We rent classroom kits to schools by the week, and need a four-wheel Arduino robot car that finds its own way round obstacles.
Pupils program it, drive it hard and hand it on to the next school.

1. 2,000 cars a year, at no more than 110 euros each ex works.
2. The maker is a sheet-metal shop. It can pay for two moulds at most, and assembles with hand tools.
3. Ready to run, the car fits a case compartment 260 mm long, 190 wide and 210 high, and weighs no more than 1.2 kg.
4. It carries 0.3 kg of pupils' add-ons, fixed with M3 screws at places they choose.
5. It runs for 2 hours of lessons, and still reaches 0.4 m/s on a hard floor at the end of the charge.
6. It crosses loose cables 6 mm thick.
7. It turns round in a dead end 300 mm wide, fully loaded.
8. It finds walls and boxes 200 mm high or more at up to 1.5 m, ahead and up to 90 degrees to either side.
9. It takes a standard Arduino Uno: 68.6 by 53.3 mm, four 3.2 mm holes, headers at 2.54 mm. The USB socket can be reached without tools.
10. It carries our 400-point breadboard, 82 by 55 by 9.5 mm. Pupils press parts in with up to 20 N, and nothing may stay bent.
11. It uses rechargeable AA cells, charged in the car. Our racks give 12 V DC on a 5.5 by 2.1 mm plug, centre positive. A charge takes at most 24 hours, unattended.
12. The off switch stops all motion, even with USB plugged in.
13. It survives hitting walls at full speed all day, and a wheel held fast by hand.
14. Staff change cells, wheels and tyres with one screwdriver.

## Design

**Turning round in 300 mm**

The dead end decides the drive. A steered front axle at 30 degrees on a 135 mm wheelbase turns about a point 135 / tan 30 = 234 mm from the car's centreline, so it needs well over 450 mm. I fix all four wheels, give each its own motor, and turn by running the two sides against each other. The car then sweeps a circle of about 263 mm, set by the corners of the shelf in front.

The price is scrub. Loaded, the car weighs 1.3 kg, or 3.2 N a wheel if shared evenly. In a spin each tyre pushes forward at a lever of 71 mm against its own sideways drag at 67.5 mm. With a friction of 1 the two together cannot pass 3.2 N, so the push is 2.2 N and the torque 2.2 × 0.0325 = 0.072 N m. Climbing a 6 mm cable asks about 3.2 × 0.0325 × sin 35° = 0.060 N m.

Plastic-geared hobby motors at 120 to 1 suit the price. They give 0.188 N m stalled at 6 V and 1.1 A, and I allow 0.08 N m lasting. The cells sag when all four pull. With 0.5 ohm in the pack and about 0.8 ohm assumed in each bridge and shunt, each motor gets 6 / (5.5 + 2 + 0.8) = 0.72 A, which gives 0.12 N m. On a spent pack at 5 V it is 0.10 N m, still enough.

The wheel hangs outside its bearing. At the gearbox face the weight and, in a spin, 2.3 N of sideways drag at the floor bend the 2 mm steel core of the shaft: (3.2 × 18.5 + 2.3 × 32.5) / 0.785 = 171 MPa. The steel yields at about twice that. The core ends 2 mm outside the face; there the plastic shaft alone takes about 12 MPa. Both turn with the wheel, so the bending reverses at every turn. Their fatigue has to be worked out before release, with the load over one corner.

The free speed is 200 rpm at 6 V. A 65 mm tyre makes that 0.68 m/s, and 0.57 at 5 V before sag. The tyre also sets the ground clearance. The body is 39 mm high and centred on the axles, so its floor is at 13 mm, and the ends of the battery holder's screws come down to 7. With a 50 mm wheel they would scrape the floor.

**A body without dies**

A moulded tub would use up one of the two moulds, and I want both for the wheels: 8,000 rims and 8,000 tyres a year. Two flat plates on pillars would be cheaper still, but would leave motors and wires open to pupils' fingers. So the body is a closed box of 1.52 mm 5052 aluminium, laser-cut, folded where needed and anodised. This alloy folds at an inside radius of one thickness.

Two channel-shaped side plates carry the motors. Both flanges have the same holes and notches, so one part serves left and right. The folded end plates, the base and the top screw into clinch nuts in those flanges, because 1.52 mm of sheet holds only three M3 threads.

Two motors end to end need 2 × 52.8 = 106 mm between the axles. The wheelbase of 135 leaves 29 mm between them for wires. Across the body, two gearboxes of 18.7 and a 59 mm battery holder, with the sheet, come to 99.4 mm. A width of 108 leaves at least 3.6 mm on each side of the holder, where the motors' solder tabs stand out. The wheels run close: the motor screws' heads clear the rims by 1.2 mm. The hubs stand out furthest, at 170 mm over the pair.

The breadboard sits on a flat shelf that reaches 42 mm ahead of the nose, so 31 of its 55 mm lie open in front of the deck; above the rest there is 39 mm of height. The shelf is plain. Four cross slots would save 3 g, but leave only a 6.5 mm strip at each side. A 20 N push on the board's front edge would bend those strips at 20 × 39.5 / 5.0 = 158 MPa, against a yield of about 190. Near a corner one strip alone would see 20 × 39.5 / 2.5 = 316 MPa and stay bent. The full width takes 20 × 47 / 25.4 = 37 MPa where it leaves the body's flat top, 47 mm behind the push. A push at a corner also twists the shelf, with a shear of 20 × 41 / 50.8 = 16 MPa. Even if half the width took all the bending, at 74 MPa, the two together come to √(74² + 3 × 16²) = 79 MPa. Behind that edge the shelf's screws pull the top plate up with 20 × 47 / 17 = 55 N. In a head-on hit the shelf also meets the wall first. On a full pack, at 7 V and up to 0.79 m/s, the loaded car brings 0.5 × 1.3 × 0.79² = 0.41 J. Stopped within 1 mm, that is 410 N on average, or 205 N on each of the shelf's two M3 screws.

**Looking sideways**

Three fixed rangefinders would cover ahead and both sides, but would cost three sensors and see nothing in between. One ultrasonic rangefinder on a hobby servo turns 90 degrees each way. The head weighs about 22 g at some 25 mm from the axis. Reaching 300 degrees a second in 0.05 s takes about 0.0014 N m, and the servo gives 0.1 lasting.

The cans look out 151 mm above the floor. Their faces are 55 mm behind the shelf's front edge, so most of the near zone, where such sensors are blind, lies over the car itself.

The deck stands on 50 mm pillars. The supply plug on the motor shield reaches 89 mm above the floor and the deck's underside is at 102, which leaves 13 mm for its wires to bend. The servo stands on 18 mm posts. With its lugs straight on the deck, its case would run 4 mm into the pins that carry the motor bridges' boards. The deck has forty 3.2 mm holes for add-ons.

**Cells, current and leads**

Five NiMH cells give 6 V and 2.3 Ah, or 13.8 Wh. At an average of 5 W that is 2.8 hours. A holder with contacts would also take loose alkaline cells, which could burst on the charger. So the five cells are welded into one pack, and the holder is bought as a bare body, without contacts. Foam on the pack's ends covers the welded strips and fills the room meant for springs. The pack's lead carries its fuse and plug.

A timed fast charger costs money, so I charge slowly through a diode and 27 ohm. Full cells take (12 − 0.4 − 7.3) / 27 = 0.16 A, a fourteenth of their capacity, which they should bear without a cut-off. A charge takes about 18 hours.

The switch joins the cells either to the car or to the charger. The controller is fed through a converter whose diode keeps USB power away from motors and servo. Each bridge channel carries 1.2 A lasting, against 7 / (5.5 + 0.5 + 0.8) = 1.03 A for one motor stalled on a full pack. A 2.5 A resettable fuse guards the wiring.

Leads to the shield end in keyed plugs, a different size for each kind. Twelve wires rise through a 19 mm grommet, wide enough for the largest plug. The servo's and the rangefinder's leads stay above the body.

**Bench order and service**

Motors are bolted to the side plates first, with the nuts in the open. End plates, top, shelf, boards, deck and head follow, then the wheels. The base goes on last with the cells on it. Four screws release it, it lifts 80 mm clear on its lead, and a plug parts by hand. The pack then pulls out of the holder, and its fuse out of the clip. Each wheel pushes onto a flatted shaft and is kept by one screw, reached through the hub. Tyres stretch over the rim by hand.

**Against the list**

Two things asked for below, a cut-out for each motor and a guard for the switch's lever, are not in the model that follows, and hold up its release.

- Price: not costed yet; every part must be priced against the 110 euros before release. Sheet parts without dies of their own, one side plate for both sides, plastic gearmotors, a single sensor and the slow charger serve it.
- Two moulds: met, rim and tyre. Hand tools do for assembly, except that clinch nuts and spacers need a press, which the shop must confirm it has.
- Compartment: met, at 228 long, 170 wide and about 185 high over the sensor's lead.
- Mass: met by estimate, 1.0 kg.
- Add-ons: met, 0.3 kg on the deck. Midway between the pillars it bends the sheet at only 3 × 118 / 4 / 46 = 2 MPa.
- Running time: 2.8 hours by calculation; to be tested in lessons.
- Speed: met by calculation, about 0.5 m/s on a spent pack after sag. At the 0.4 asked for, each wheel still pushes with 0.10 × (1 − 0.4 / 0.57) / 0.0325 = 0.9 N, far more than rolling takes.
- Cables: to be tested. The torque is there, 0.060 N m against 0.10 with the load in the middle, but the lowest screws clear a 6 mm cable by only 1 mm, and the hollow tyres give a little. If the screws drag, they must be shorter.
- Dead end: 263 mm swept. The 37 mm to spare must cover drift, so to be tested on real floors, also with the load over one corner, once the heaviest wheel's torque is worked out.
- Obstacles: the sweep is met. The range is to be tested; this type of sensor usually reaches about 3 m. Low objects are missed.
- Uno and USB: met. The socket faces sideways between the wheels, though the servo's lead hangs close and may need pushing aside.
- Breadboard: met by calculation in the shelf itself, with 37 MPa for a push in the middle of the front edge and 79 at a corner, against a yield of about 190; the corner is still to be tested, and the top plate's bending under the shelf's screws to be worked out. More than about 11 N on that edge also tips an empty car onto its nose, so pupils must steady it, which the buyer has yet to accept.
- Charging: 18 hours, to be confirmed on the first cars. How long full cells bear 0.16 A unattended is a question for their maker. It works only with the switch off, and alkaline cells must never go on the rack. Loose ones find no contacts in the holder; staff change all five cells at once, as one welded pack.
- Off switch: met by the circuit.
- Walls: to be tested. At the back the tyres reach only 0.7 mm past the switch's lever, which needs a guard.
- Held wheel: missed. The bridge protects itself, but one stalled motor never trips the fuse. The controller can read each side's current and stop. I supply that as a library with every kit, but a pupil's program may leave it out. Each motor also needs a cut-out that ends a lasting stall whatever the program does, yet lets the loaded car spin. Its rating has to be worked out, and both must be tested on a full and on a spent pack.
- One screwdriver: met by the drawing. Wheel screws with a smaller cross recess than the M3 screws of the base would call for a driver with two tips, so they are bought with the same size 1 recess. Its driver has a blade of 4.5 to 5 mm and the hub a bore of 5.6, still to be tried on the first wheels. A motor also needs a spanner.

One more weak spot: the four motor plugs are alike and can be swapped, so each wheel's direction is checked with the car lifted.

design.py (build123d, millimetres) builds the pieces and their assembly, and ends with product, the parts list, where each made piece names the folder of its shop programs. Its other words: bodies: what moves as one, the first standing still; joins: how the copies of a body hold; joints: a tree, each at 0 in the pose drawn; couples: gears, screws, belts and cables; rolls: how it runs on the floor; cables: drawn only; order: each copy with the way it comes from, and how far; show: about six seconds of the product at work; along: threaded on before the wire is fixed; carries: the load of its use; yearly: how many are made in a year; spec: the ratings, loads, sizes and flows of such a product; drives: what moves each axis; tools: tool points with their payload. Part 1 of 2:

FILE: design.py
"""Four-wheel Arduino robot car: a folded aluminium body, four gearmotors and a panning rangefinder. The front is -y."""

from collections import namedtuple
from math import acos, cos, pi, radians, sin, tan

from build123d import *


# Stance
WHEEL_D, TYRE_W, TRACK, WHEELBASE = 65, 26, 142, 135
AXLE_Y, AXLE_Z = WHEELBASE / 2, WHEEL_D / 2

# Sheet and fasteners
SHEET = 1.52
BEND_R = SHEET
M3, M3_CLEAR, M3_CORE, CLINCH_HOLE = 3, 3.4, 2.5, 4.2
NUT_H, LOCK_NUT_H, WASHER_T = 2.4, 4, 0.5
CROSS = (2.9, 0.66)  # size 1 recess: one driver turns the M3 and the 2.2 tapping screws

# Body
BODY_L, BODY_W, SIDE_H = 172, 108, 36
NOSE_H, FACET_ANGLE = 17.5, 40
BODY_H = SIDE_H + 2 * SHEET
FACET_RUN = (BODY_H - NOSE_H) / 2 * tan(radians(FACET_ANGLE))
SEAM_Y, SEAM_GAP = 64, 0.4
PANEL_L, PANEL_R = 2 * (SEAM_Y - SEAM_GAP), 1
FLANGE_W, FLANGE_L = 13.5, 147  # side plate flanges
WEB_GAP, WEB_STEP = 0.5, 1  # the side plate's ends inside the end plates
SCREW_X, PANEL_SCREW_Y, END_SCREW_Y = 45.5, 48, 68.5
FLANGE_SCREW_YS = (-END_SCREW_Y, -PANEL_SCREW_Y, PANEL_SCREW_Y, END_SCREW_Y)
BASE_Z, FLOOR_Z = AXLE_Z - BODY_H / 2, AXLE_Z - SIDE_H / 2
LID_Z, TOP_Z = AXLE_Z + SIDE_H / 2, AXLE_Z + BODY_H / 2
WALL_X = BODY_W / 2 - SHEET
SHAFT_HOLE, PEG_HOLE, NOTCH_R = 10, 4.5, 4  # the shaft's hole clears the wheel's hub too

# Fittings: the grommet passes the largest plug; switch and jack stand in the rear plate, their bushes' flats keyed in its holes
GROMMET_AT, GROMMET_HOLE, GROMMET_D, GROMMET_BORE, GROMMET_LIP = (0, 42), 25, 30, 19, 1.5
SWITCH_X, SWITCH_BUSH, SWITCH_AF, SWITCH_DEPTH, SWITCH_LUG_PITCH = -13, 6, 5.4, 11.5, 4.7
JACK_X, JACK_BUSH, JACK_AF, JACK_DEPTH, JACK_LUG_PITCH = 13, 8, 7, 9, 4.4
BUSH_PLAY, SOLDER_LUG_L = 0.3, 4

# Front plate and breadboard
TRAY_W, TRAY_L, TRAY_R, TRAY_FRONT = 66, 75, 4, -128
TRAY_SCREW_X, TRAY_SCREW_Y = 22, -58.5
PITCH, PIN = 2.54, 0.64  # 0.1 inch headers with 0.025 inch square pins
BREAD_W, BREAD_L, BREAD_H, BREAD_Y = 82, 55, 9.5, -95
BREAD_COLUMNS, BREAD_TAB_X, BREAD_SEAM_Y, BREAD_SEAM = 30, 26, 18, 0.4
BACKING_T, BACKING_INSET = 1, 1.5
BREAD_Z = TOP_Z + SHEET

# Deck
POST_X, POST_Y, POST_L, POST_AF = 40, 59, 50, 5
POST_THREAD, POST_DRILLED, POST_CHAMFER, DRILL_POINT = 7, 9.5, 0.3, 118
DECK_W, DECK_L, DECK_R = 150, 183, 19
DECK_Z = TOP_Z + POST_L
DECK_HOLE, DECK_PITCH, DECK_ROW_X, DECK_ROW_Y = 3.2, 8.3, 63, 80.5
SLANT_START, SLANT_ANGLE, SLANT_HOLES = (23, 85), 31, 7
DECK_SLOT_X, DECK_SLOT_Y, DECK_SLOT_L, DECK_SLOT_W = 47, -12, 57, 5

# Standard hobby servo: case 40 x 20 x 36.5, lug holes on 48 x 10, spline 5.8 with 24 teeth
PAN_Y, LUG_RISE = -44, 18
SERVO_L, SERVO_W, SERVO_H, SERVO_NOSE, SERVO_DROP = 40, 20, 36.5, 10, 26.5
LUG_T, LUG_SPAN, LUG_HOLE, LUG_PITCH = 2.5, 54.5, 4, (10, 48)
SERVO_OPENING, SERVO_TILT = (20.5, 41.5), 14  # the servo is tilted into the opening, lead first
RELIEF, RELIEF_RISE = (6, 3, 3.6), 2.5  # the lead's strain relief
SERVO_POST_AF, SERVO_POST_BORE = 5.5, 3.2
SERVO_MID = SERVO_L / 2 - SERVO_NOSE
SERVO_TOP, DOME_D, DOME_H = SERVO_H - SERVO_DROP, 13, 1.5
SPLINE_D, SPLINE_ROOT, SPLINE_TEETH, SPLINE_FROM, SPLINE_TO = 5.8, 5.3, 24, 12, 15
HORN_D, HORN_T, HORN_HUB, HORN_TOP, HORN_SCREW_X = 24, 2.5, 9, 16.5, 8.5
TAPPING_D, PILOT_D, TAPPING_CLEAR = 2.2, 1.7, 2.6
SERVO_Z = DECK_Z + SHEET + LUG_RISE
HEAD_Z = SERVO_Z + HORN_TOP

# Head
BRACKET_W, BRACKET_H, BRACKET_FOOT, BRACKET_T, BRACKET_FRONT = 52, 25.4, 19.05, 1.6, -11
BRACKET_BORE = 6
PAD_W, PAD_H, PAD_T, PAD_R = 45, 21, 3, 1
SONAR_W, SONAR_H, SONAR_RISE, PCB = 45.7, 21.3, 13, 1.6
CAN_D, CAN_L, CAN_MOUTH, CAN_PITCH, MESH_SINK, MESH_T = 16, 13, 12.6, 25.4, 1, 0.4
LAMP, LAMP_DROP = (3.2, 1.6, 1.1), 5
PLUG_L, PLUG_WINDOW, PIN_OUT, PIN_TAIL = 14, (1.5, 0.4, 2.2), 6, 3

# Rim, about the tyre's middle plane with +z outward
RIM_D, SEAT_D, RIM_W, SEAT_W, BEAD_W = 52.4, 49.4, 26.8, 23.2, 2.4
BARREL_BORE, DRAFT = 46.8, 0.75
BEAD_RIB_W, BEAD_RIB_H = 1.1, 1
DISH_Z, CROWN_Z, WEB_T, BOSS_D, BOSS_Z = 10.3, 13, 1.7, 12, 14
SPOKES, WINDOW_D, WINDOW_R, SPOKE_TIP, SPOKE_TAPER = 5, 41, 1.5, 6.5, 12
RIB_T, RIB_Z, RIB_FOOT, ROOT_R = 1, 5, -3, 0.5
HUB_D, HUB_END, HUB_CORE, HUB_FLOOR, LEAD_IN = 8.6, -16.5, 5.6, 1.4, 0.4
SHAFT_D, SHAFT_AF, SHAFT_OUT, GRIP = 5.4, 3.7, 9, 0.02  # TT gearmotor shaft with two flats, as long on both sides; the wheel pushes on by hand
SHAFT_PILOT, WHEEL_SCREW_L = 6, 6.5  # the hole in the shaft's end takes the screw that keeps the wheel on
SOCKET_END = WALL_X + SHAFT_OUT - TRACK / 2

# Tyre
TYRE_WALL, SHOULDER_R = 2.7, 2
STRETCH = 2  # the beads are moulded 4% under their seats and grip them
TREAD_ROWS, ROW_PITCH, GROOVE_W, GROOVE_DEPTH = 6, 3.8, 0.9, 1
BLOCKS, SIPE_W, SIPE_DEPTH = 32, 1, 0.8
SIPE_ROWS = ((-0.4, 5), (0.4, 8), (0.4, -18), (-0.8, -18), (-0.4, 14), (0.7, 14))  # shift round the tyre and slant, row by row

# TT gearmotor, about its output axis: z = 0 on the mounting face, the motor toward +x
BOX_W, BOX_T, BOX_NOSE, BOX_END, BOX_WALL, BOX_R, SLEEVE_L = 22.4, 18.7, 11.2, 25.6, 1.1, 4, 11
EYE_L, EYE_W, EYE_T = 5, 5, 2.4
FIX_X, FIX_PITCH, CLOSE_X, CLOSE_PITCH, CLOSE_D, CLOSE_L = 20, 17.5, 22.3, 9.6, 1.7, 13
LAY_X, CORE_D, CORE_OUT, PLAY = 11, 2, 2, 0.1
MOTOR_Z = -BOX_T / 2
MOTOR_D, MOTOR_AF, MOTOR_L, CAP_L, CAP_BOSS, ARMATURE_D = 20, 15, 20, 5, 2.2, 12.8  # size 130 motor
TAB_X, TAB_PITCH, TAB_OUT = BOX_END + MOTOR_L + CAP_L / 2, 11, 2.5
STAGES = ((8, 24), (12, 40), (9, 36), (11, 33))  # pinion and wheel teeth: 120 to 1
MODULE, PRESSURE_ANGLE, ADDENDUM, BACKLASH = 0.5, 20, 0.8, 0.16
LEVELS = (-17.5, -16.4, -13.6, -6.6, -4.4, -1.2)  # floor, second wheel, crown wheel, third wheel, output wheel, roof

# Holder for five AA cells (IEC R6: 14.5 x 50.5)
CELLS, CELL_PITCH, CELL_BAY, CELL_L, CELL_Z = 5, 15.2, 14.7, 50.3, 8.4
HOLDER_W, HOLDER_L, HOLDER_H, BAY_L, STRIP_T, STRIP_H = 59, 78, 15, 56, 0.2, 7
HOLDER_SCREW_X, EAR_W, EAR_T = 33.5, 9, 2.5
EYELET_D, CONTACT_ROOM = 2, 3  # the bare body keeps its rivet holes and the room for contacts at each end
END_PAD_L, END_PAD_T = 68, (BAY_L - CELL_L) / 2 - STRIP_T

# The pack's lead: its fuse in a sleeve, the clip that holds it on the base plate, and an XT30 pair
FUSE_AT, FUSE_D, FUSE_L, LEAD_SPREAD = (5, 46), 6.5, 22, 3
CLIP_L, CLIP_W, CLIP_T, CLIP_MOUTH = 12, 11, 1.2, 5
XT30_AT, XT30_L, XT30_W, XT30_H, XT30_PITCH, XT30_NOSE, XT30_WALL, XT30_KEY = (5, 57.5), 8, 10.2, 5.2, 5, 5, 0.6, 1.4

# Arduino Uno and its shield, from the board's corner at the power jack
UNO_L, UNO_W, UNO_Y, SPACER_L, SOCKET_H = 68.58, 53.34, -5, 8, 8.5
UNO_OUTLINE = ((0, 0), (66.04, 0), (66.04, 2.54), (UNO_L, 5.08), (UNO_L, 37.85), (66.04, 40.39), (66.04, 51.82), (64.52, UNO_W), (0, UNO_W))
UNO_HOLES = ((13.97, 2.54), (15.24, 50.8), (66.04, 7.62), (66.04, 35.56))
SHORT_ROWS, LONG_ROWS = ((39.37, 2.54), (57.15, 2.54)), ((54.61, 50.8), (32.77, 50.8))
BUS_U, BRIDGE_V, BRIDGE_REACH, MOTOR_HEADER_REACH, MOTOR_HEADER_PITCH = 38, 31.5, 10.5, 25, 9
BRIDGE_W, BRIDGE_L, BRIDGE_ROW_PITCH = 5 * PITCH, 8 * PITCH, 4 * PITCH  # DRV8833 carrier, 0.5 by 0.8 inch, on two rows of eight pins
SUPPLY_HEADER, SERVO_HEADER, RANGE_HEADER = (25, 11, 180), (17, 48.5, 0), (6.5, 48.5, 0)  # the middle of the pins, and the turn
PIN_HOLE = 1
UNO_Z = LID_Z + SPACER_L
SHIELD_Z = UNO_Z + PCB + SOCKET_H + PITCH

# Shrouded JST headers: each kind of lead has a size of its own, and fits one way round
Connector = namedtuple("Connector", "poles pitch end back front high mated pin hole")
XH2 = Connector(2, 2.5, 2.45, 3.4, 2.35, 7, 9.8, 0.64, 1)
XH3 = XH2._replace(poles=3, hole=0.95)
PH3 = Connector(3, 2, 1.95, 2.8, 1.7, 6, 8, 0.5, 0.75)
VH4 = Connector(4, 3.96, 2.9, 5.2, 4.5, 9.4, 16.5, 1.14, 1.7)
SHROUD_WALL, SHROUD_FLOOR, KEY_W = 0.7, 2, 1.2
VH_PEG, VH_PEG_AT, VH_PEG_HOLE = 1.3, (-1.5 * VH4.pitch - 1.5, 3.4), 1.45  # beside pin 1: the header goes into the board one way round

# Leads
WIRE_D, SUPPLY_WIRE_D = 1.2, 1.5  # 26 and 22 AWG
LEAD_COLUMN, LEAD_ROW, JUMPER_ROW = 2, 1.5, 4.5
LABEL_AT, LABEL_W, LABEL_H = (32.5, -53, 85.5), 9, 15
COUPLER_AT, COUPLER = (48.5, -15, 98), (8, 22, 3.5)

UP = (Align.CENTER, Align.CENTER, Align.MIN)
DOWN = (Align.CENTER, Align.CENTER, Align.MAX)


def quad(x, y):
    """The four places that mirror (x, y) about both axes."""
    return [(sx * x, sy * y) for sy in (-1, 1) for sx in (-1, 1)]


def upright(x, y, z, turn=0):
    return Location((x, y, z), (0, 0, turn))


def inverted(x, y, z, turn=0):
    return Location((x, y, z), (180, 0, turn))


def on_uno(u, v):
    """A place on the controller, in the robot's x and y: the USB socket points to +x."""
    return UNO_L / 2 - u, UNO_Y + UNO_W / 2 - v


def ring_section(*corners):
    """A section of (radius, z) corners, to be revolved about z."""
    with BuildSketch(Plane.XZ) as section:
        Polygon(*corners, align=None)
    return section.sketch


def flatted(d, across, plane):
    """A circle with two flats."""
    with BuildSketch(plane) as section:
        Circle(d / 2)
        Rectangle(d, across, mode=Mode.INTERSECT)
    return section.sketch


# ---------------------------------------------------------------- plates

def side_web():
    """The side plate's web between its bends, x along the robot: it closes the faceted ends."""
    high = SIDE_H / 2 - SHEET - BEND_R
    inset = SHEET + WEB_GAP
    nose, knee = BODY_L / 2 - inset, NOSE_H / 2 - inset * tan(radians(FACET_ANGLE / 2))
    shoulder = nose - (high - WEB_STEP - knee) * tan(radians(FACET_ANGLE))
    with BuildSketch() as web:
        Polygon((0, 0), (nose, 0), (nose, knee), (shoulder, high - WEB_STEP), (FLANGE_L / 2, high - WEB_STEP), (FLANGE_L / 2, high), (0, high), align=None)
        mirror(about=Plane.XZ)
        mirror(about=Plane.YZ)
        with GridLocations(WHEELBASE, 0, 2, 1):
            Circle(SHAFT_HOLE / 2, mode=Mode.SUBTRACT)
        with GridLocations(WHEELBASE - 2 * LAY_X, 0, 2, 1):
            Circle(PEG_HOLE / 2, mode=Mode.SUBTRACT)
        with Locations(*quad(AXLE_Y - FIX_X, FIX_PITCH / 2)):
            Circle(M3_CLEAR / 2, mode=Mode.SUBTRACT)
    return web.sketch


def make_side_plate():
    """A channel: z = 0 is the outer face, the flanges rise toward the robot's middle."""
    with BuildPart() as plate:
        with BuildSketch(Plane.YZ):
            with Locations((0, FLANGE_W)):
                RectangleRounded(SIDE_H, 2 * FLANGE_W, BEND_R + SHEET)
                RectangleRounded(SIDE_H - 2 * SHEET, 2 * (FLANGE_W - SHEET), BEND_R, mode=Mode.SUBTRACT)
            Rectangle(SIDE_H, FLANGE_W, align=(Align.CENTER, Align.MIN), mode=Mode.INTERSECT)
            Rectangle(SIDE_H - 2 * (SHEET + BEND_R), FLANGE_W, mode=Mode.SUBTRACT)
        extrude(amount=FLANGE_L / 2, both=True)
        extrude(side_web(), amount=SHEET, dir=(0, 0, 1))
        with BuildSketch(Plane.XZ):
            with Locations(*[(y, BODY_W / 2 - SCREW_X) for y in FLANGE_SCREW_YS]):
                Circle(CLINCH_HOLE / 2)
            with Locations((-POST_Y, BODY_W / 2 - POST_X), (POST_Y, BODY_W / 2 - POST_X)):
                Circle(NOTCH_R)  # room for the standoffs' screw heads
        extrude(amount=SIDE_H, both=True, mode=Mode.SUBTRACT)
    return plate.part


def make_end_plate():
    """The nose: z = 0 is the upright outer face, two facets lead to the screwed flanges."""
    half = [(NOSE_H / 2, 0), (BODY_H / 2, FACET_RUN), (BODY_H / 2, BODY_L / 2 - SEAM_Y)]
    with BuildPart() as plate:
        with BuildSketch(Plane.YZ):
            with BuildLine():
                FilletPolyline(*[(-y, z) for y, z in reversed(half)], *half, radius=BEND_R + SHEET)
                offset(amount=SHEET, side=Side.LEFT)
            make_face()
        extrude(amount=BODY_W / 2, both=True)
        with BuildSketch(Plane.XZ):
            with Locations((0, BODY_L / 2 - END_SCREW_Y)), GridLocations(2 * SCREW_X, 0, 2, 1):
                Circle(M3_CLEAR / 2)
        extrude(amount=BODY_H, both=True, mode=Mode.SUBTRACT)
    return plate.part


def bush_holes():
    """The holes for switch and jack; their flats keep the bushes from turning."""
    with BuildSketch() as holes:
        for x, d, across in ((SWITCH_X, SWITCH_BUSH, SWITCH_AF), (JACK_X, JACK_BUSH, JACK_AF)):
            hole = flatted(d + BUSH_PLAY, across + BUSH_PLAY, Plane.XY)
            with Locations((x, 0)):
                add(hole)
    return holes.sketch


def make_rear_plate():
    """The end plate again, pierced for switch and jack."""
    with BuildPart() as plate:
        add(make_end_plate())
        extrude(bush_holes(), amount=SHEET, dir=(0, 0, 1), mode=Mode.SUBTRACT)
    return plate.part


def make_base_plate():
    with BuildPart() as plate:
        with BuildSketch():
            RectangleRounded(BODY_W, PANEL_L, PANEL_R)
            with Locations(*quad(SCREW_X, PANEL_SCREW_Y), (-HOLDER_SCREW_X, 0), (HOLDER_SCREW_X, 0)):
                Circle(M3_CLEAR / 2, mode=Mode.SUBTRACT)
        extrude(amount=SHEET)
    return plate.part


TRAY_SCREWS = [(-TRAY_SCREW_X, TRAY_SCREW_Y), (TRAY_SCREW_X, TRAY_SCREW_Y)]
SPACERS = [on_uno(*hole) for hole in UNO_HOLES]


def make_top_plate():
    with BuildPart() as plate:
        with BuildSketch():
            RectangleRounded(BODY_W, PANEL_L, PANEL_R)
            with Locations(*quad(SCREW_X, PANEL_SCREW_Y), *quad(POST_X, POST_Y)):
                Circle(M3_CLEAR / 2, mode=Mode.SUBTRACT)
            with Locations(*TRAY_SCREWS, *SPACERS):
                Circle(CLINCH_HOLE / 2, mode=Mode.SUBTRACT)
            with Locations(GROMMET_AT):
                Circle(GROMMET_HOLE / 2, mode=Mode.SUBTRACT)
        extrude(amount=SHEET)
    return plate.part


def make_front_plate():
    """The plain shelf that carries the breadboard: y = 0 is its front edge."""
    with BuildPart() as plate:
        with BuildSketch():
            RectangleRounded(TRAY_W, TRAY_L, TRAY_R, align=(Align.CENTER, Align.MIN))
            with Locations(*[(x, y - TRAY_FRONT) for x, y in TRAY_SCREWS]):
                Circle(M3_CLEAR / 2, mode=Mode.SUBTRACT)
        extrude(amount=SHEET)
    return plate.part


def make_deck():
    step_x, step_y = DECK_PITCH * cos(radians(SLANT_ANGLE)), DECK_PITCH * sin(radians(SLANT_ANGLE))
    with BuildPart() as deck:
        with BuildSketch():
            RectangleRounded(DECK_W, DECK_L, DECK_R)
            with GridLocations(DECK_PITCH, 2 * DECK_ROW_Y, 3, 2):  # the rear rows repeat the front ones
                Circle(DECK_HOLE / 2, mode=Mode.SUBTRACT)
            with GridLocations(2 * DECK_ROW_X, DECK_PITCH, 2, 3):
                Circle(DECK_HOLE / 2, mode=Mode.SUBTRACT)
            for k in range(SLANT_HOLES):
                with Locations(*quad(SLANT_START[0] + k * step_x, SLANT_START[1] - k * step_y)):
                    Circle(DECK_HOLE / 2, mode=Mode.SUBTRACT)
            with Locations(*quad(POST_X, POST_Y)):
                Circle(M3_CLEAR / 2, mode=Mode.SUBTRACT)
            with Locations((-DECK_SLOT_X, DECK_SLOT_Y), (DECK_SLOT_X, DECK_SLOT_Y)):
                SlotOverall(DECK_SLOT_L, DECK_SLOT_W, rotation=90, mode=Mode.SUBTRACT)
            with Locations((0, PAN_Y + SERVO_MID)):
                RectangleRounded(*SERVO_OPENING, PANEL_R, mode=Mode.SUBTRACT)
                with GridLocations(*LUG_PITCH, 2, 2):
                    Circle(M3_CLEAR / 2, mode=Mode.SUBTRACT)
        extrude(amount=SHEET)
    return deck.part


def make_standoff():
    """Hexagon brass, tapped M3 at both ends."""
    corner = POST_AF / 2 / cos(radians(30))
    point = M3_CORE / 2 / tan(radians(DRILL_POINT / 2))
    with BuildPart() as post:
        with BuildSketch():
            RegularPolygon(POST_AF / 2, 6, major_radius=False)
        extrude(amount=POST_L / 2)
        revolve(ring_section((corner - POST_CHAMFER, 0), (corner + POST_CHAMFER, 0), (corner + POST_CHAMFER, 2 * POST_CHAMFER)), Axis.Z, mode=Mode.SUBTRACT)
        revolve(ring_section((0, 0), (M3 / 2 + POST_CHAMFER / 2, 0), (M3 / 2, POST_CHAMFER / 2), (M3 / 2, POST_THREAD), (M3_CORE / 2, POST_THREAD),
                             (M3_CORE / 2, POST_DRILLED), (0, POST_DRILLED + point)), Axis.Z, mode=Mode.SUBTRACT)
        mirror(about=Plane.XY.offset(POST_L / 2))
    return post.part


# ---------------------------------------------------------------- wheels

def drafted(r, rise):
    """The radius of a drafted wall, so far along it."""
    return r + rise * tan(radians(DRAFT))


def make_rim():
    """Five dished spokes on a long hub; the tyre's beads lie between the flanges and two low ribs."""
    edge, seat, flange, barrel, bore = RIM_W / 2, SEAT_W / 2, RIM_D / 2, SEAT_D / 2, BARREL_BORE / 2
    under, rib = DISH_Z - WEB_T, seat - BEAD_W - 2 * PLAY
    floor, inside, hub = SOCKET_END + HUB_FLOOR, drafted(bore, -edge - under), drafted(HUB_D / 2, CROWN_Z - WEB_T - HUB_END)
    outside = [(flange, edge), (flange, seat), (barrel, seat), (barrel, rib), (barrel + BEAD_RIB_H, rib), (barrel + BEAD_RIB_H, rib - BEAD_RIB_W), (barrel, rib - BEAD_RIB_W)]
    with BuildPart() as ribs:
        with BuildSketch(Plane.YZ):
            with Locations((0, RIB_FOOT)):
                Polygon((-RIB_T / 2, 0), (RIB_T / 2, 0), (drafted(RIB_T / 2, CROWN_Z - RIB_FOOT), CROWN_Z - RIB_FOOT),
                        (-drafted(RIB_T / 2, CROWN_Z - RIB_FOOT), CROWN_Z - RIB_FOOT), align=None)
        extrude(amount=barrel)
        revolve(ring_section((HUB_D / 2, RIB_FOOT), (BOSS_D * 3 / 4, RIB_Z), (WINDOW_D / 2, RIB_Z), (bore, RIB_FOOT), (bore, DISH_Z - WEB_T / 2),
                             (WINDOW_D / 2, DISH_Z - WEB_T / 2), (HUB_D / 2, CROWN_Z - WEB_T / 2)), Axis.Z, mode=Mode.INTERSECT)
    with BuildPart() as rim:
        with BuildSketch(Plane.XZ) as section:
            Polygon((0, floor), (HUB_CORE / 2, floor), (drafted(HUB_CORE / 2, BOSS_Z - floor), BOSS_Z), (BOSS_D / 2 - BOSS_Z + CROWN_Z, BOSS_Z), (BOSS_D / 2, CROWN_Z),
                    (WINDOW_D / 2 + 1, DISH_Z), (inside, DISH_Z), (bore, edge), *outside, *[(r, -z) for r, z in reversed(outside)], (bore, -edge), (inside, under),
                    (WINDOW_D / 2 + 1, under), (BOSS_D / 2, CROWN_Z - WEB_T), (hub, CROWN_Z - WEB_T), (HUB_D / 2, HUB_END), (0, HUB_END), align=None)
            roots = [(HUB_CORE / 2, floor), (inside, DISH_Z), (inside, under), (hub, CROWN_Z - WEB_T), (barrel, rib - BEAD_RIB_W), (barrel, BEAD_RIB_W - rib)]
            fillet([section.vertices().sort_by_distance(root)[0] for root in roots], ROOT_R)
        revolve(axis=Axis.Z)
        with BuildSketch() as windows:
            Circle(WINDOW_D / 2)
            root = SPOKE_TIP / 2 + WINDOW_D / 2 * tan(radians(SPOKE_TAPER))
            with PolarLocations(0, SPOKES):
                Polygon((0, -root), (WINDOW_D / 2, -SPOKE_TIP / 2), (WINDOW_D / 2, SPOKE_TIP / 2), (0, root), align=None, mode=Mode.SUBTRACT)
            fillet(windows.vertices(), WINDOW_R)
        extrude(amount=BOSS_Z, mode=Mode.SUBTRACT)
        with PolarLocations(0, SPOKES):
            add(ribs.part)
        extrude(flatted(SHAFT_D - GRIP, SHAFT_AF - GRIP, Plane.XY.offset(HUB_END)), amount=SOCKET_END - HUB_END, mode=Mode.SUBTRACT)
        chamfer(rim.faces().sort_by(Axis.Z)[0].inner_wires()[0].edges(), LEAD_IN)
        Hole(TAPPING_CLEAR / 2)
    return rim.part


def tyre_section():
    """Half of the hollow tyre's section, from the crown's middle to the bead."""
    crown, bead, seat, wide = WHEEL_D / 2, (SEAT_D - STRETCH) / 2, SEAT_W / 2, TYRE_W / 2
    lip = RIM_D / 2 + 2 * PLAY
    with BuildSketch() as half:
        with BuildLine():
            Polyline((crown, wide - SHOULDER_R - LEAD_IN), (crown, 0), (crown - TYRE_WALL, 0), (crown - TYRE_WALL, seat - BEAD_W))
            ThreePointArc((crown - TYRE_WALL, seat - BEAD_W), ((crown - TYRE_WALL + lip) / 2, wide - TYRE_WALL), (lip, seat - BEAD_W))
            Polyline((lip, seat - BEAD_W), (bead, seat - BEAD_W), (bead, seat), (lip, seat))
            shoulder = JernArc((crown, wide - SHOULDER_R - LEAD_IN), (0, 1), SHOULDER_R, 70)
            TangentArc(shoulder @ 1, (lip, seat), tangent=shoulder % 1)
        make_face()
    return half.sketch


def make_tyre():
    crown = WHEEL_D / 2
    with BuildPart() as tyre:
        with BuildSketch(Plane.XZ):
            add(tyre_section())
            mirror(about=Plane.XZ)
            with Locations((crown, 0)), GridLocations(0, ROW_PITCH, 1, TREAD_ROWS - 1):
                Rectangle(2 * GROOVE_DEPTH, GROOVE_W, mode=Mode.SUBTRACT)
        revolve(axis=Axis.Z)
        with BuildSketch(Plane.YZ.offset(crown - SIPE_DEPTH), mode=Mode.PRIVATE) as sipes:
            for row, (shift, slant) in enumerate(SIPE_ROWS):
                middle = (row - (TREAD_ROWS - 1) / 2) * ROW_PITCH
                low = -TYRE_W / 2 if row == 0 else middle - ROW_PITCH / 2 + PLAY
                high = TYRE_W / 2 if row == TREAD_ROWS - 1 else middle + ROW_PITCH / 2 - PLAY
                a, b = (shift + (z - middle) * tan(radians(slant)) for z in (low, high))
                Polygon((a - SIPE_W / 2, low), (a + SIPE_W / 2, low), (b + SIPE_W / 2, high), (b - SIPE_W / 2, high), align=None)
        pitch = extrude(sipes.sketch, amount=2 * SIPE_DEPTH, dir=(1, 0, 0), mode=Mode.PRIVATE)
        with PolarLocations(0, BLOCKS, start_angle=180 / BLOCKS):
            add(pitch, mode=Mode.SUBTRACT)
    return tyre.part


# ---------------------------------------------------------------- head

def make_bracket():
    """A length of aluminium angle; the origin is on the pan axis, under the foot."""
    with BuildPart() as bracket:
        with BuildSketch(Plane.YZ):
            with Locations((BRACKET_FRONT, 0)):
                Rectangle(BRACKET_FOOT, BRACKET_T, align=Align.MIN)
                Rectangle(BRACKET_T, BRACKET_H, align=Align.MIN)
        extrude(amount=BRACKET_W / 2, both=True)
        with Locations((0, 0, BRACKET_T)):
            Hole(BRACKET_BORE / 2, BRACKET_T)
            with GridLocations(2 * HORN_SCREW_X, 0, 2, 1):
                Hole(TAPPING_CLEAR / 2, BRACKET_T)
    return bracket.part


def make_pad():
    """Foam, adhesive on both faces: it holds the rangefinder and keeps its solder joints off the bracket."""
    with BuildPart() as pad:
        with BuildSketch():
            RectangleRounded(PAD_W, PAD_H, PAD_R)
        extrude(amount=PAD_T)
    return pad.part


def make_sonar_board():
    with BuildPart() as board:
        with BuildSketch():
            Rectangle(SONAR_W, SONAR_H)
            with Locations((SONAR_W / 2 - PITCH, SONAR_H / 2 - PITCH), (PITCH - SONAR_W / 2, PITCH - SONAR_H / 2)):
                Circle(1.55, mode=Mode.SUBTRACT)
        extrude(amount=PCB)
        with Locations((0, 0, PCB)), GridLocations(3.6, 0, 2, 1):
            Box(2, 1.25, 0.8, align=UP)
    return board.part


def make_sonar_lamp():
    with BuildPart() as lamp:
        Box(*LAMP, align=UP)
        chamfer(lamp.faces().sort_by(Axis.Z)[-1].edges(), 0.3)
    return lamp.part


def make_transducer():
    with BuildPart() as can:
        Cylinder(CAN_D / 2, CAN_L, align=UP)
        fillet(can.edges().sort_by(Axis.Z)[-1], 0.7)
        with Locations((0, 0, CAN_L)):
            Hole(CAN_MOUTH / 2, MESH_SINK + MESH_T)
    return can.part


def make_mesh():
    with BuildPart() as mesh:
        Cylinder(CAN_MOUTH / 2, MESH_T, align=UP)
    return mesh.part


def make_servo_case():
    """The origin is on the output axis, under the lugs."""
    with BuildPart() as case:
        with BuildSketch(Plane.XY.offset(-SERVO_DROP)):
            with Locations((0, SERVO_MID)):
                RectangleRounded(SERVO_W, SERVO_L, 1.5)
        extrude(amount=SERVO_H)
        chamfer(case.faces().sort_by(Axis.Z)[-1].edges(), 0.8)
        for seam in (5 - SERVO_DROP, -3):
            with BuildSketch(Plane.XY.offset(seam)):
                with Locations((0, SERVO_MID)):
                    Rectangle(SERVO_W + 1, SERVO_L + 1)
                    RectangleRounded(SERVO_W - 0.5, SERVO_L - 0.5, 1.25, mode=Mode.SUBTRACT)
            extrude(amount=0.3, mode=Mode.SUBTRACT)
        with BuildSketch():
            with Locations((0, SERVO_MID)):
                RectangleRounded(SERVO_W - 1.5, LUG_SPAN, 1.5)
                with GridLocations(*LUG_PITCH, 2, 2):
                    Circle(LUG_HOLE / 2, mode=Mode.SUBTRACT)
        extrude(amount=LUG_T)
        with BuildSketch(Plane.YZ):  # a gusset on each lug
            with Locations((SERVO_MID, LUG_T)):
                Trapezoid(LUG_SPAN - 1, 2, 17, align=(Align.CENTER, Align.MIN))
        extrude(amount=0.75, both=True)
        with Locations((0, -SERVO_NOSE, RELIEF_RISE - SERVO_DROP)):
            Box(*RELIEF, align=(Align.CENTER, Align.MAX, Align.CENTER))
        with Locations((0, 0, SERVO_TOP)):
            Cylinder(DOME_D / 2, DOME_H, align=UP)
            with Locations((0, SERVO_MID)):
                Cylinder(DOME_D / 3, DOME_H / 2, align=UP)
        with Locations((0, SERVO_MID, -SERVO_DROP)), GridLocations(SERVO_W - 5, SERVO_L - 5, 2, 2):
            Cylinder(1.7, 1, align=UP, mode=Mode.SUBTRACT)
        bush, flange = SPLINE_D / 2 + PLAY / 2, DOME_D / 2 - 1
        revolve(ring_section((0, -PLAY / 2), (bush, -PLAY / 2), (bush, 5 - PLAY / 2), (flange, 5 - PLAY / 2), (flange, 8 + PLAY / 2), (bush, 8 + PLAY / 2),
                             (bush, SPLINE_FROM), (0, SPLINE_FROM)), Axis.Z, mode=Mode.SUBTRACT)
    return case.part


def spline_section():
    with BuildSketch(Plane.XY.offset(SPLINE_FROM)) as section:
        Polygon(*[Vector((SPLINE_ROOT if k % 2 else SPLINE_D) / 2, 0).rotate(Axis.Z, 180 * k / SPLINE_TEETH) for k in range(2 * SPLINE_TEETH)], align=None)
    return section.sketch


def make_servo_shaft():
    with BuildPart() as shaft:
        Cylinder(SPLINE_D / 2, SPLINE_FROM, align=UP)
        with Locations((0, 0, 5)):
            Cylinder(DOME_D / 2 - 1.3, 3, align=UP)
        extrude(spline_section(), amount=SPLINE_TO - SPLINE_FROM)
        with Locations((0, 0, SPLINE_TO)):
            Hole(PILOT_D / 2, 7)
    return shaft.part


def make_horn():
    with BuildPart() as horn:
        revolve(ring_section((0, SPLINE_FROM), (HORN_HUB / 2, SPLINE_FROM), (HORN_HUB / 2 + 0.5, HORN_TOP - HORN_T), (HORN_D / 2 - 0.5, HORN_TOP - HORN_T),
                             (HORN_D / 2, HORN_TOP - HORN_T + 0.5), (HORN_D / 2, HORN_TOP), (0, HORN_TOP)), Axis.Z)
        extrude(spline_section(), amount=SPLINE_TO - SPLINE_FROM, mode=Mode.SUBTRACT)
        with Locations((0, 0, HORN_TOP)):
            Hole(TAPPING_CLEAR / 2, HORN_T)
            with GridLocations(2 * HORN_SCREW_X, 0, 2, 1):
                Hole(PILOT_D / 2, HORN_T)
    return horn.part


# ---------------------------------------------------------------- gearmotor

def teeth(count, module, z, phase=0):
    """A spur gear's outline at height z, with a tooth at the angle phase."""
    pitch_r = module * count / 2
    base, tip, root = pitch_r * cos(radians(PRESSURE_ANGLE)), pitch_r + ADDENDUM * module, pitch_r - 1.15 * module
    start = max(base, root + 0.05)

    def half_angle(r):
        involute = lambda a: tan(a) - a
        return ((pi * module - BACKLASH) / 4 / pitch_r + involute(radians(PRESSURE_ANGLE)) - involute(acos(min(base / r, 1)))) * 180 / pi

    def at(r, angle):
        return Vector(r, 0).rotate(Axis.Z, angle)

    rise, fall = ([at(r, side * half_angle(r)) for r in (start, (start + tip) / 2, tip)] for side in (-1, 1))
    with BuildSketch() as tooth:
        with BuildLine():
            ThreePointArc(*rise)
            Line(rise[2], fall[2])
            ThreePointArc(*fall)
            Polyline(fall[0], at(root - MODULE / 2, half_angle(start)), at(root - MODULE / 2, -half_angle(start)), rise[0])
        make_face()
    with BuildSketch(Plane.XY.offset(z)) as outline:
        Circle(root)
        with PolarLocations(0, count, start_angle=phase):
            add(tooth.sketch)
    return outline.sketch


def add_pinion(stage, low, high, phase):
    extrude(teeth(STAGES[stage][0], 2 * LAY_X / sum(STAGES[stage]), low, phase), amount=high - low, dir=(0, 0, 1))


def add_wheel(stage, low, high, gap):
    count = STAGES[stage][1]
    extrude(teeth(count, 2 * LAY_X / sum(STAGES[stage]), low, gap + 180 / count), amount=high - low, dir=(0, 0, 1))


def make_pinion():
    with BuildPart() as pinion:
        extrude(teeth(STAGES[0][0], MODULE, 0, 90), amount=5.5)
        Hole(CORE_D / 2)
    return pinion.part


def make_crown_gear():
    """First stage: its face teeth turn the drive through a right angle."""
    count = STAGES[0][1]
    pitch_r, pitch_z = MODULE * count / 2, MOTOR_Z - MODULE * STAGES[0][0] / 2
    root_z, tip_z = pitch_z - 1.2 * MODULE, pitch_z + 0.6 * MODULE
    with BuildPart() as tooth:
        with BuildSketch(Plane.YZ.offset(pitch_r - MODULE / 2)):
            Polygon((-0.45, root_z), (0.45, root_z), (0.1, tip_z), (-0.1, tip_z), align=None)
        extrude(amount=2 * MODULE)
    with BuildPart() as gear:
        revolve(ring_section((0, LEVELS[0] + PLAY), (1.8, LEVELS[0] + PLAY), (1.8, LEVELS[2] + 0.3), (pitch_r + 2 * MODULE, LEVELS[2] + 0.3), (pitch_r + 2 * MODULE, root_z),
                             (2, root_z), (2, LEVELS[3] - PLAY), (0, LEVELS[3] - PLAY)), Axis.Z)
        with PolarLocations(0, count, start_angle=180 / count):
            add(tooth.part)
        add_pinion(1, LEVELS[1] - 0.3, LEVELS[2] + 0.3, 180)
        Hole((CORE_D + PLAY) / 2)
    return gear.part


def make_second_gear():
    with BuildPart() as gear:
        add_wheel(1, LEVELS[1], LEVELS[2], 0)
        add_pinion(2, LEVELS[2], LEVELS[4] - PLAY, 0)
        Hole((CORE_D + PLAY) / 2)
    return gear.part


def make_third_gear():
    with BuildPart() as gear:
        add_wheel(2, LEVELS[3], LEVELS[4] - 0.3, 180)
        add_pinion(3, LEVELS[4] - 0.3, LEVELS[5] - PLAY, 180)
        Hole((CORE_D + PLAY) / 2)
    return gear.part


def shaft_half(inside):
    """A flatted shaft from its collar, so far inside the gearbox's face, outward along z; it is pressed on the steel core."""
    r, collar, roof = SHAFT_D / 2, SHAFT_D / 2 + 1, LEVELS[5] - PLAY
    with BuildPart() as shaft:
        revolve(ring_section((0, CORE_OUT), (CORE_D / 2, CORE_OUT), (CORE_D / 2, -inside), (collar, -inside), (collar, roof), (r, roof), (r, SHAFT_OUT - LEAD_IN),
                             (r - LEAD_IN, SHAFT_OUT), (0, SHAFT_OUT)), Axis.Z)
        with Locations((0, 0, 1.5)), GridLocations(0, SHAFT_AF + 2, 1, 2):
            Box(SHAFT_D, 2, SHAFT_OUT, align=UP, mode=Mode.SUBTRACT)
        with Locations((0, 0, SHAFT_OUT)):
            Hole(PILOT_D / 2, SHAFT_PILOT)
    return shaft.part


def make_output_shaft():
    """The last wheel, moulded in one with the shaft that carries the road wheel."""
    half = shaft_half(-LEVELS[4])
    with BuildPart() as shaft:
        add_wheel(3, LEVELS[4], LEVELS[5] - 0.4, 0)
        Hole(SHAFT_D / 2)
        add(half)
    return shaft.part


def make_inner_shaft():
    return shaft_half(BOX_T + LEVELS[1] - PLAY)


def make_shaft_core():
    """The steel pin that joins both shafts through their bearings and takes the wheel's bending moment; the second gear idles on it."""
    with BuildPart() as core:
        with Locations((0, 0, MOTOR_Z)):
            Cylinder(CORE_D / 2, BOX_T + 2 * CORE_OUT)
    return core.part


def make_gear_pin():
    with BuildPart() as pin:
        with Locations((0, 0, MOTOR_Z)):
            Cylinder(CORE_D / 2, BOX_T - 1)
    return pin.part


def across_motor(x):
    return Plane(origin=(x, 0, MOTOR_Z), x_dir=(0, 1, 0), z_dir=(1, 0, 0))


def gearbox_half(keep):
    with BuildPart() as box:
        with BuildSketch() as outline:
            with Locations((-BOX_NOSE, 0)):
                Rectangle(BOX_NOSE + BOX_END, BOX_W, align=(Align.MIN, Align.CENTER))
            fillet(outline.vertices().group_by(Axis.X)[0], BOX_R)
        extrude(amount=-BOX_T)
        with BuildSketch(Plane.XY.offset(LEVELS[0])):
            add(outline.sketch_local)
            offset(amount=-BOX_WALL)
            with Locations((FIX_X, 0)), GridLocations(0, FIX_PITCH, 1, 2):
                Circle(2.45, mode=Mode.SUBTRACT)
            with Locations((CLOSE_X + 1, 0)), GridLocations(0, CLOSE_PITCH + 5, 1, 2):
                Rectangle(5.6, 8.6, mode=Mode.SUBTRACT)
        extrude(amount=LEVELS[5] - LEVELS[0], mode=Mode.SUBTRACT)
        extrude(flatted(BOX_W - PLAY, MOTOR_AF + 2 * BOX_WALL, across_motor(BOX_END)), amount=SLEEVE_L)
        extrude(flatted(MOTOR_D, MOTOR_AF, across_motor(BOX_END)), amount=SLEEVE_L, mode=Mode.SUBTRACT)
        with Locations(across_motor(BOX_END)):
            Cylinder(2.9, 2, align=DOWN, mode=Mode.SUBTRACT)
        with Locations((-BOX_NOSE, 0, MOTOR_Z)):  # eye on the nose
            Box(EYE_L, EYE_W, EYE_T, align=(Align.MAX, Align.CENTER, Align.CENTER))
            with Locations((-EYE_L / 2, 0)):
                Cylinder(1.3, EYE_T, mode=Mode.SUBTRACT)
        Cylinder(SHAFT_D / 2 + 0.9, 1.2, align=UP)
        with Locations((LAY_X, 0)):
            Cylinder(2, 1.4, align=UP)  # locating peg
            with Locations((0, 0, MOTOR_Z)):
                Cylinder(CORE_D / 2, BOX_T - 1, mode=Mode.SUBTRACT)
        Hole((SHAFT_D + PLAY) / 2)
        with Locations((FIX_X, 0)), GridLocations(0, FIX_PITCH, 1, 2):
            Hole(1.6)
        with Locations(Plane.XY.offset(-BOX_T).location * Location((CLOSE_X, 0, 0), (180, 0, 0))), GridLocations(0, CLOSE_PITCH, 1, 2):
            CounterBoreHole(CLOSE_D / 2, 1.55, 1.5, CLOSE_L + 1.5)
        split(bisect_by=Plane.XY.offset(MOTOR_Z), keep=keep)
    return box.part


def make_gearbox_case():
    return gearbox_half(Keep.TOP)


def make_gearbox_lid():
    return gearbox_half(Keep.BOTTOM)


def make_motor_can():
    """The steel can with its two magnets and front bush."""
    with BuildPart() as can:
        extrude(flatted(MOTOR_D, MOTOR_AF, across_motor(BOX_END)), amount=MOTOR_L)
        with Locations(across_motor(BOX_END)):
            Cylinder(2.9, 1.6, align=DOWN)
            with Locations((0, 0, 1)):
                Cylinder(ARMATURE_D / 2 + 0.3, MOTOR_L, align=UP, mode=Mode.SUBTRACT)
            Hole((CORE_D + PLAY / 2) / 2)
    return can.part


def make_motor_cap():
    with BuildPart() as cap:
        extrude(flatted(MOTOR_D, MOTOR_AF, across_motor(BOX_END + MOTOR_L)), amount=CAP_L)
        with Locations(across_motor(BOX_END + MOTOR_L)):
            Cylinder(4.5, CAP_L + CAP_BOSS, align=UP)
            Cylinder(4, CAP_L - 1, align=UP, mode=Mode.SUBTRACT)
            Hole((CORE_D + PLAY / 2) / 2)
    return cap.part


def make_rotor():
    """Shaft, three-pole armature and commutator, along z from the motor's front face."""
    with BuildPart() as rotor:
        with BuildSketch(Plane.XY.offset(5)):
            Circle(ARMATURE_D / 2)
            with PolarLocations(ARMATURE_D / 2, 3):
                Rectangle(6, 1.8, mode=Mode.SUBTRACT)
        extrude(amount=10)
        end = MOTOR_L + CAP_L - 1 - PLAY
        revolve(ring_section((0, -9.5), (CORE_D / 2, -9.5), (CORE_D / 2, 1 + PLAY), (2, 1 + PLAY), (2, end), (CORE_D / 2, end),
                             (CORE_D / 2, MOTOR_L + CAP_L + CAP_BOSS - 0.3), (0, MOTOR_L + CAP_L + CAP_BOSS - 0.3)), Axis.Z)
    return rotor.part


def make_motor_strap():
    """It hooks on the gearbox's sleeve and runs round the motor's end cap."""
    start, end = BOX_END + SLEEVE_L - 5, BOX_END + MOTOR_L + CAP_L
    with BuildPart() as strap:
        with BuildSketch(Plane.XY.offset(MOTOR_Z)):
            with Locations((start, 0)):
                Rectangle(end + 0.8 - start, BOX_W - PLAY + 1.6, align=(Align.MIN, Align.CENTER))
                Rectangle(end - start, BOX_W - PLAY, align=(Align.MIN, Align.CENTER), mode=Mode.SUBTRACT)
        extrude(amount=5.5, both=True)
        with Locations(across_motor(end)):
            Hole(4.6, 1)
    return strap.part


def make_solder_tab():
    with BuildPart() as tab:
        with BuildSketch(Plane.XZ):
            Rectangle(2, TAB_OUT, align=(Align.CENTER, Align.MAX))
            with Locations((0, 1 - TAB_OUT)):
                Circle(0.5, mode=Mode.SUBTRACT)
        extrude(amount=0.15, both=True)
    return tab.part


# ---------------------------------------------------------------- supply

BAYS = [(k - (CELLS - 1) / 2) * CELL_PITCH for k in range(CELLS)]


def make_holder():
    with BuildPart() as holder:
        with BuildSketch():
            RectangleRounded(HOLDER_W, HOLDER_L, 1.5)
        extrude(amount=HOLDER_H)
        with BuildSketch():
            SlotCenterToCenter(2 * HOLDER_SCREW_X, EAR_W)
        extrude(amount=EAR_T)
        with BuildSketch(Plane.YZ):
            with Locations(*[(y, CELL_Z) for y in BAYS]):
                Circle(CELL_BAY / 2)
            with Locations((0, CELL_Z + 2.5)):
                Rectangle(HOLDER_L - 3.6, HOLDER_H, align=(Align.CENTER, Align.MIN))
        extrude(amount=BAY_L / 2, both=True, mode=Mode.SUBTRACT)
        with Locations((0, 0, CELL_Z - STRIP_H / 2)), GridLocations(BAY_L - CONTACT_ROOM, 0, 2, 1):
            Box(CONTACT_ROOM, HOLDER_L - 8, HOLDER_H, align=UP, mode=Mode.SUBTRACT)
        with BuildSketch(Plane.YZ):
            with Locations(*[(y, CELL_Z) for y in BAYS]):
                Circle(EYELET_D / 2)
        extrude(amount=HOLDER_W / 2, both=True, mode=Mode.SUBTRACT)
        with Locations((0, 0, EAR_T)), GridLocations(2 * HOLDER_SCREW_X, 0, 2, 1):
            CounterSinkHole(M3_CLEAR / 2, 3.36, counter_sink_angle=90)
    return holder.part


def make_cell_link():
    """Welded from one cell's plus to the next one's minus."""
    with BuildPart() as link:
        Box(STRIP_T, CELL_PITCH + STRIP_H, STRIP_H)
    return link.part


def make_cell_terminal():
    with BuildPart() as terminal:
        with BuildSketch(Plane.YZ):
            Rectangle(STRIP_H, STRIP_H)
            Rectangle(3, HOLDER_H - CELL_Z + 3, align=(Align.CENTER, Align.MIN))
            with Locations((0, HOLDER_H - CELL_Z + 1.6)):
                Circle(0.6, mode=Mode.SUBTRACT)
        extrude(amount=STRIP_T / 2, both=True)
    return terminal.part


def make_end_pad():
    """Foam on the pack's end: it covers the welded strips and fills the room for contacts."""
    with BuildPart() as pad:
        Box(END_PAD_T, END_PAD_L, STRIP_H)
    return pad.part


def make_fuse():
    """A resettable fuse in the red lead, shrunk into one sleeve with the black lead; it lies along x."""
    with BuildPart() as fuse:
        with BuildSketch(Plane.YZ):
            Circle(FUSE_D / 2)
        extrude(amount=FUSE_L / 2, both=True)
        chamfer(fuse.edges().filter_by(GeomType.CIRCLE), 0.7)
        with BuildSketch(Plane.YZ):
            with Locations((-LEAD_SPREAD / 2, 0)):
                Circle((SUPPLY_WIRE_D + PLAY) / 2)
        extrude(amount=FUSE_L / 2, both=True, mode=Mode.SUBTRACT)
    return fuse.part


def make_fuse_clip():
    """It grips the fuse's sleeve, so that no pull on the plug reaches the pack's tags."""
    with BuildPart() as clip:
        with BuildSketch(Plane.YZ):
            Rectangle(CLIP_W, CLIP_T, align=(Align.CENTER, Align.MIN))
            with Locations((0, CLIP_T + FUSE_D / 2)):
                Circle(FUSE_D / 2 + 1)
                Circle(FUSE_D / 2, mode=Mode.SUBTRACT)
                Rectangle(CLIP_MOUTH, FUSE_D, align=(Align.CENTER, Align.MIN), mode=Mode.SUBTRACT)
        extrude(amount=CLIP_L / 2, both=True)
    return clip.part


def xt30_section(inset):
    """Two cut corners key the pair."""
    with BuildSketch(Plane.YZ) as section:
        Rectangle(XT30_W - 2 * inset, XT30_H - 2 * inset)
        chamfer(section.vertices().group_by(Axis.X)[-1], XT30_KEY - inset * 0.6)
    return section.sketch


def make_battery_socket():
    """The half on the pack's lead: its nose points to +x."""
    with BuildPart() as socket:
        extrude(xt30_section(0), amount=XT30_L, dir=(-1, 0, 0))
        extrude(xt30_section(XT30_WALL), amount=XT30_NOSE, dir=(1, 0, 0))
    return socket.part


def make_battery_plug():
    with BuildPart() as plug:
        extrude(xt30_section(0), amount=XT30_L + XT30_NOSE, dir=(1, 0, 0))
        extrude(xt30_section(XT30_WALL + 0.01), amount=XT30_NOSE, dir=(1, 0, 0), mode=Mode.SUBTRACT)
    return plug.part


def make_cell():
    with BuildPart() as cell:
        Cylinder(7.15, CELL_L - 1.2, align=UP)
        chamfer(cell.edges().filter_by(GeomType.CIRCLE), 0.4)
        Cylinder(2.55, CELL_L, align=UP)
    return cell.part


def make_switch():
    """Miniature change-over toggle on a flatted M6 x 0.75 bush; z = 0 is the panel's face."""
    with BuildPart() as switch:
        extrude(flatted(SWITCH_BUSH, SWITCH_AF, Plane.XY.offset(-SHEET)), amount=SHEET + 5)
        with Locations((0, 0, -SHEET)):
            Box(13, 8, SWITCH_DEPTH, align=DOWN)
        with Locations((0, 0, -SHEET - SWITCH_DEPTH)), GridLocations(SWITCH_LUG_PITCH, 0, 3, 1):
            Box(0.8, 2, SOLDER_LUG_L, align=DOWN)
        with Locations(Location((0, 0, 4), (0, 8, 0))):
            Cone(1.2, 1.5, 8, align=UP)
            with Locations((0, 0, 7.8)):
                Sphere(1.55)
    return switch.part


def make_jack():
    """Panel socket for a 5.5 x 2.1 plug, on a flatted M8 x 1 bush."""
    with BuildPart() as jack:
        extrude(flatted(JACK_BUSH, JACK_AF, Plane.XY), amount=1 - JACK_DEPTH)
        Cylinder(3.25, JACK_DEPTH, align=DOWN)
        Cylinder(5, 2, align=UP)
        revolve(ring_section((0, 2), (2.85, 2), (2.85, -7.5), (1, -7.5), (1, 0.5), (0, 0.5)), Axis.Z, mode=Mode.SUBTRACT)
        with Locations((0, 0, -JACK_DEPTH)), GridLocations(JACK_LUG_PITCH, 0, 2, 1):
            Box(0.4, 2, SOLDER_LUG_L, align=DOWN)
    return jack.part


def make_grommet():
    bore, groove, lip = GROMMET_BORE / 2, GROMMET_HOLE / 2, GROMMET_D / 2
    with BuildPart() as grommet:
        revolve(ring_section((bore, -GROMMET_LIP), (lip - 1, -GROMMET_LIP), (lip, 0), (groove, 0), (groove, SHEET), (lip, SHEET),
                             (lip - 1, SHEET + GROMMET_LIP), (bore, SHEET + GROMMET_LIP)), Axis.Z)
    return grommet.part


# ---------------------------------------------------------------- boards and plugs

CORNERS = {"front left": (-1, -1), "front right": (1, -1), "rear left": (-1, 1), "rear right": (1, 1)}  # as seen from ahead
MOTOR_HEADERS = [(BUS_U - sx * MOTOR_HEADER_REACH, BRIDGE_V - sy * MOTOR_HEADER_PITCH / 2, -90 * sx) for sx, sy in CORNERS.values()]
BRIDGES = [(BUS_U - side * BRIDGE_REACH, BRIDGE_V, 90 + 90 * side) for side in (-1, 1)]  # left, then right: each has its inputs toward the middle
BRIDGE_ROWS = [(u + k * BRIDGE_ROW_PITCH / 2, v, 90) for u, v, _ in BRIDGES for k in (-1, 1)]


def header_pins(at, count, pitch=PITCH, turn=0):
    """The places of a header's pins on the board, from pin 1 on."""
    steps = [(k - (count - 1) / 2) * pitch for k in range(count)]
    return [(at[0] + s * cos(radians(turn)), at[1] + s * sin(radians(turn))) for s in steps]

def make_driver_board():
    """The motor shield: it carries two bridge modules, the controller's converter, the servo's regulator, the trickle charger and keyed headers."""
    with BuildPart() as board:
        with BuildSketch():
            Polygon(*UNO_OUTLINE, align=None)
            with Locations(*[p for rows, count in ((SHORT_ROWS, 6), (LONG_ROWS, 8)) for at in rows for p in header_pins(at, count)]):
                Circle(PIN_HOLE / 2, mode=Mode.SUBTRACT)
            with Locations(*[p for u, v, turn in BRIDGE_ROWS for p in header_pins((u, v), 8, PITCH, turn)]):
                Circle(PIN_HOLE / 2, mode=Mode.SUBTRACT)
            for kind, places in ((XH2, MOTOR_HEADERS), (VH4, [SUPPLY_HEADER]), (XH3, [SERVO_HEADER]), (PH3, [RANGE_HEADER])):
                with Locations(*[p for u, v, turn in places for p in header_pins((u, v), kind.poles, kind.pitch, turn)]):
                    Circle(kind.hole / 2, mode=Mode.SUBTRACT)
            with Locations(Location(SUPPLY_HEADER[:2], SUPPLY_HEADER[2]) * Location(VH_PEG_AT)):
                Circle(VH_PEG_HOLE / 2, mode=Mode.SUBTRACT)
        extrude(amount=PCB)
    return board.part


def make_bridge_module():
    """Two motor bridges in one chip, on a carrier with its capacitors."""
    with BuildPart() as module:
        with BuildSketch():
            Rectangle(BRIDGE_W, BRIDGE_L)
            with GridLocations(BRIDGE_ROW_PITCH, PITCH, 2, 8):
                Circle(PIN_HOLE / 2, mode=Mode.SUBTRACT)
        extrude(amount=PCB)
        with Locations((0, 0, PCB)):
            Box(4.4, 5, 1.1, align=UP)
            with Locations((0, 6)), GridLocations(3, 0, 2, 1):
                Box(1.25, 2, 1.25, align=UP)
    return module.part


def make_controller():
    with BuildPart() as board:
        with BuildSketch():
            Polygon(*UNO_OUTLINE, align=None)
            with Locations(*UNO_HOLES):
                Circle(1.6, mode=Mode.SUBTRACT)
        extrude(amount=PCB)
        with Locations((21.5, 9, PCB)), GridLocations(7, 0, 2, 1):
            Cylinder(3.15, 5.5, align=UP)
    return board.part


def make_usb_socket():
    """USB type B, its mouth toward -x."""
    with BuildPart() as socket:
        Box(16, 12, 10.6, align=UP)
        with BuildSketch(Plane.YZ.offset(-8)):
            with Locations((0, 5.3)):
                Rectangle(8.45, 7.8)
                Rectangle(5.6, 3.2, mode=Mode.SUBTRACT)
        extrude(amount=8.5, mode=Mode.SUBTRACT)
    return socket.part


def make_barrel_socket():
    with BuildPart() as socket:
        Box(14, 9, 10.6, align=UP)
        with BuildSketch(Plane.YZ.offset(-7)):
            with Locations((0, 6.3)):
                Circle(3.15)
                Circle(1, mode=Mode.SUBTRACT)
        extrude(amount=9.5, mode=Mode.SUBTRACT)
    return socket.part


def make_processor():
    with BuildPart() as chip:
        Box(35.5, 10, 3.5, align=UP)
        Box(34.5, 7, 7, align=UP)
    return chip.part


def socket_strip(count, height):
    """A row of sockets that grip square pins, open at z = height."""
    with BuildPart() as strip:
        Box(count * PITCH, PITCH, height, align=UP)
        with Locations((0, 0, height)), GridLocations(PITCH, 0, count, 1):
            Box(PIN - 0.02, PIN - 0.02, PIN_OUT + 0.5, align=DOWN, mode=Mode.SUBTRACT)
    return strip.part


def pin_strip(count, tail):
    """A row of square pins: the body stands on z = 0, the tails point down."""
    with BuildPart() as strip:
        Box(count * PITCH, PITCH, PITCH, align=UP)
        with Locations((0, 0, -tail)), GridLocations(PITCH, 0, count, 1):
            Box(PIN, PIN, tail + PITCH + PIN_OUT, align=UP)
    return strip.part


def make_short_socket():
    return socket_strip(6, SOCKET_H)


def make_long_socket():
    return socket_strip(8, SOCKET_H)


def make_plug():
    """A window over each contact shows its latch."""
    with BuildPart() as plug:
        add(socket_strip(3, PLUG_L))
        with Locations((0, -PITCH / 2, PLUG_L - 4.5)), GridLocations(PITCH, 0, 3, 1):
            Box(*PLUG_WINDOW, align=(Align.CENTER, Align.MIN, Align.CENTER), mode=Mode.SUBTRACT)
    return plug.part


def make_short_header():
    return pin_strip(6, PIN_TAIL)


def make_long_header():
    return pin_strip(8, PIN_TAIL)


def keyed_section(kind, play):
    """A plug's outline on the shroud's floor, with the rib that runs in the shroud's slot."""
    length, depth = (kind.poles - 1) * kind.pitch + 2 * kind.end, kind.back + kind.front
    with BuildSketch(Plane.XY.offset(SHROUD_FLOOR)) as section:
        with Locations((0, (kind.front - kind.back) / 2)):
            Rectangle(length - 2 * (SHROUD_WALL + play), depth - 2 * (SHROUD_WALL + play))
        Rectangle(KEY_W - 2 * play, kind.front, align=(Align.CENTER, Align.MIN))
    return section.sketch


def keyed_header(kind):
    """It stands on z = 0, about the middle of its pins."""
    with BuildPart() as header:
        with Locations((0, -kind.back, 0)):
            Box((kind.poles - 1) * kind.pitch + 2 * kind.end, kind.back + kind.front, kind.high, align=(Align.CENTER, Align.MIN, Align.MIN))
        extrude(keyed_section(kind, 0), amount=kind.high, mode=Mode.SUBTRACT)
        with Locations((0, 0, -PIN_TAIL)), GridLocations(kind.pitch, 0, kind.poles, 1):
            Box(kind.pin, kind.pin, PIN_TAIL + kind.high - 1, align=UP)
    return header.part


def keyed_plug(kind):
    """As it sits in its header."""
    with BuildPart() as plug:
        extrude(keyed_section(kind, PLAY), amount=kind.mated - SHROUD_FLOOR)
        with GridLocations(kind.pitch, 0, kind.poles, 1):
            Box(kind.pin - 0.02, kind.pin - 0.02, kind.high - 0.5, align=UP, mode=Mode.SUBTRACT)
    return plug.part


def make_motor_header():
    return keyed_header(XH2)


def make_motor_plug():
    return keyed_plug(XH2)


def make_supply_header():
    shroud = keyed_header(VH4)
    with BuildPart() as header:
        add(shroud)
        with Locations(VH_PEG_AT):
            Cylinder(VH_PEG / 2, PCB, align=DOWN)
    return header.part


def make_supply_plug():
    return keyed_plug(VH4)


def make_servo_header():
    return keyed_header(XH3)


def make_servo_plug():
    return keyed_plug(XH3)


def make_range_header():
    return keyed_header(PH3)


def make_range_plug():
    return keyed_plug(PH3)


def make_breadboard_header():
    return pin_strip(3, PIN_OUT)


def make_sonar_header():
    return pin_strip(3, 5)


def bread_x(column):
    return (column - (BREAD_COLUMNS - 1) / 2) * PITCH
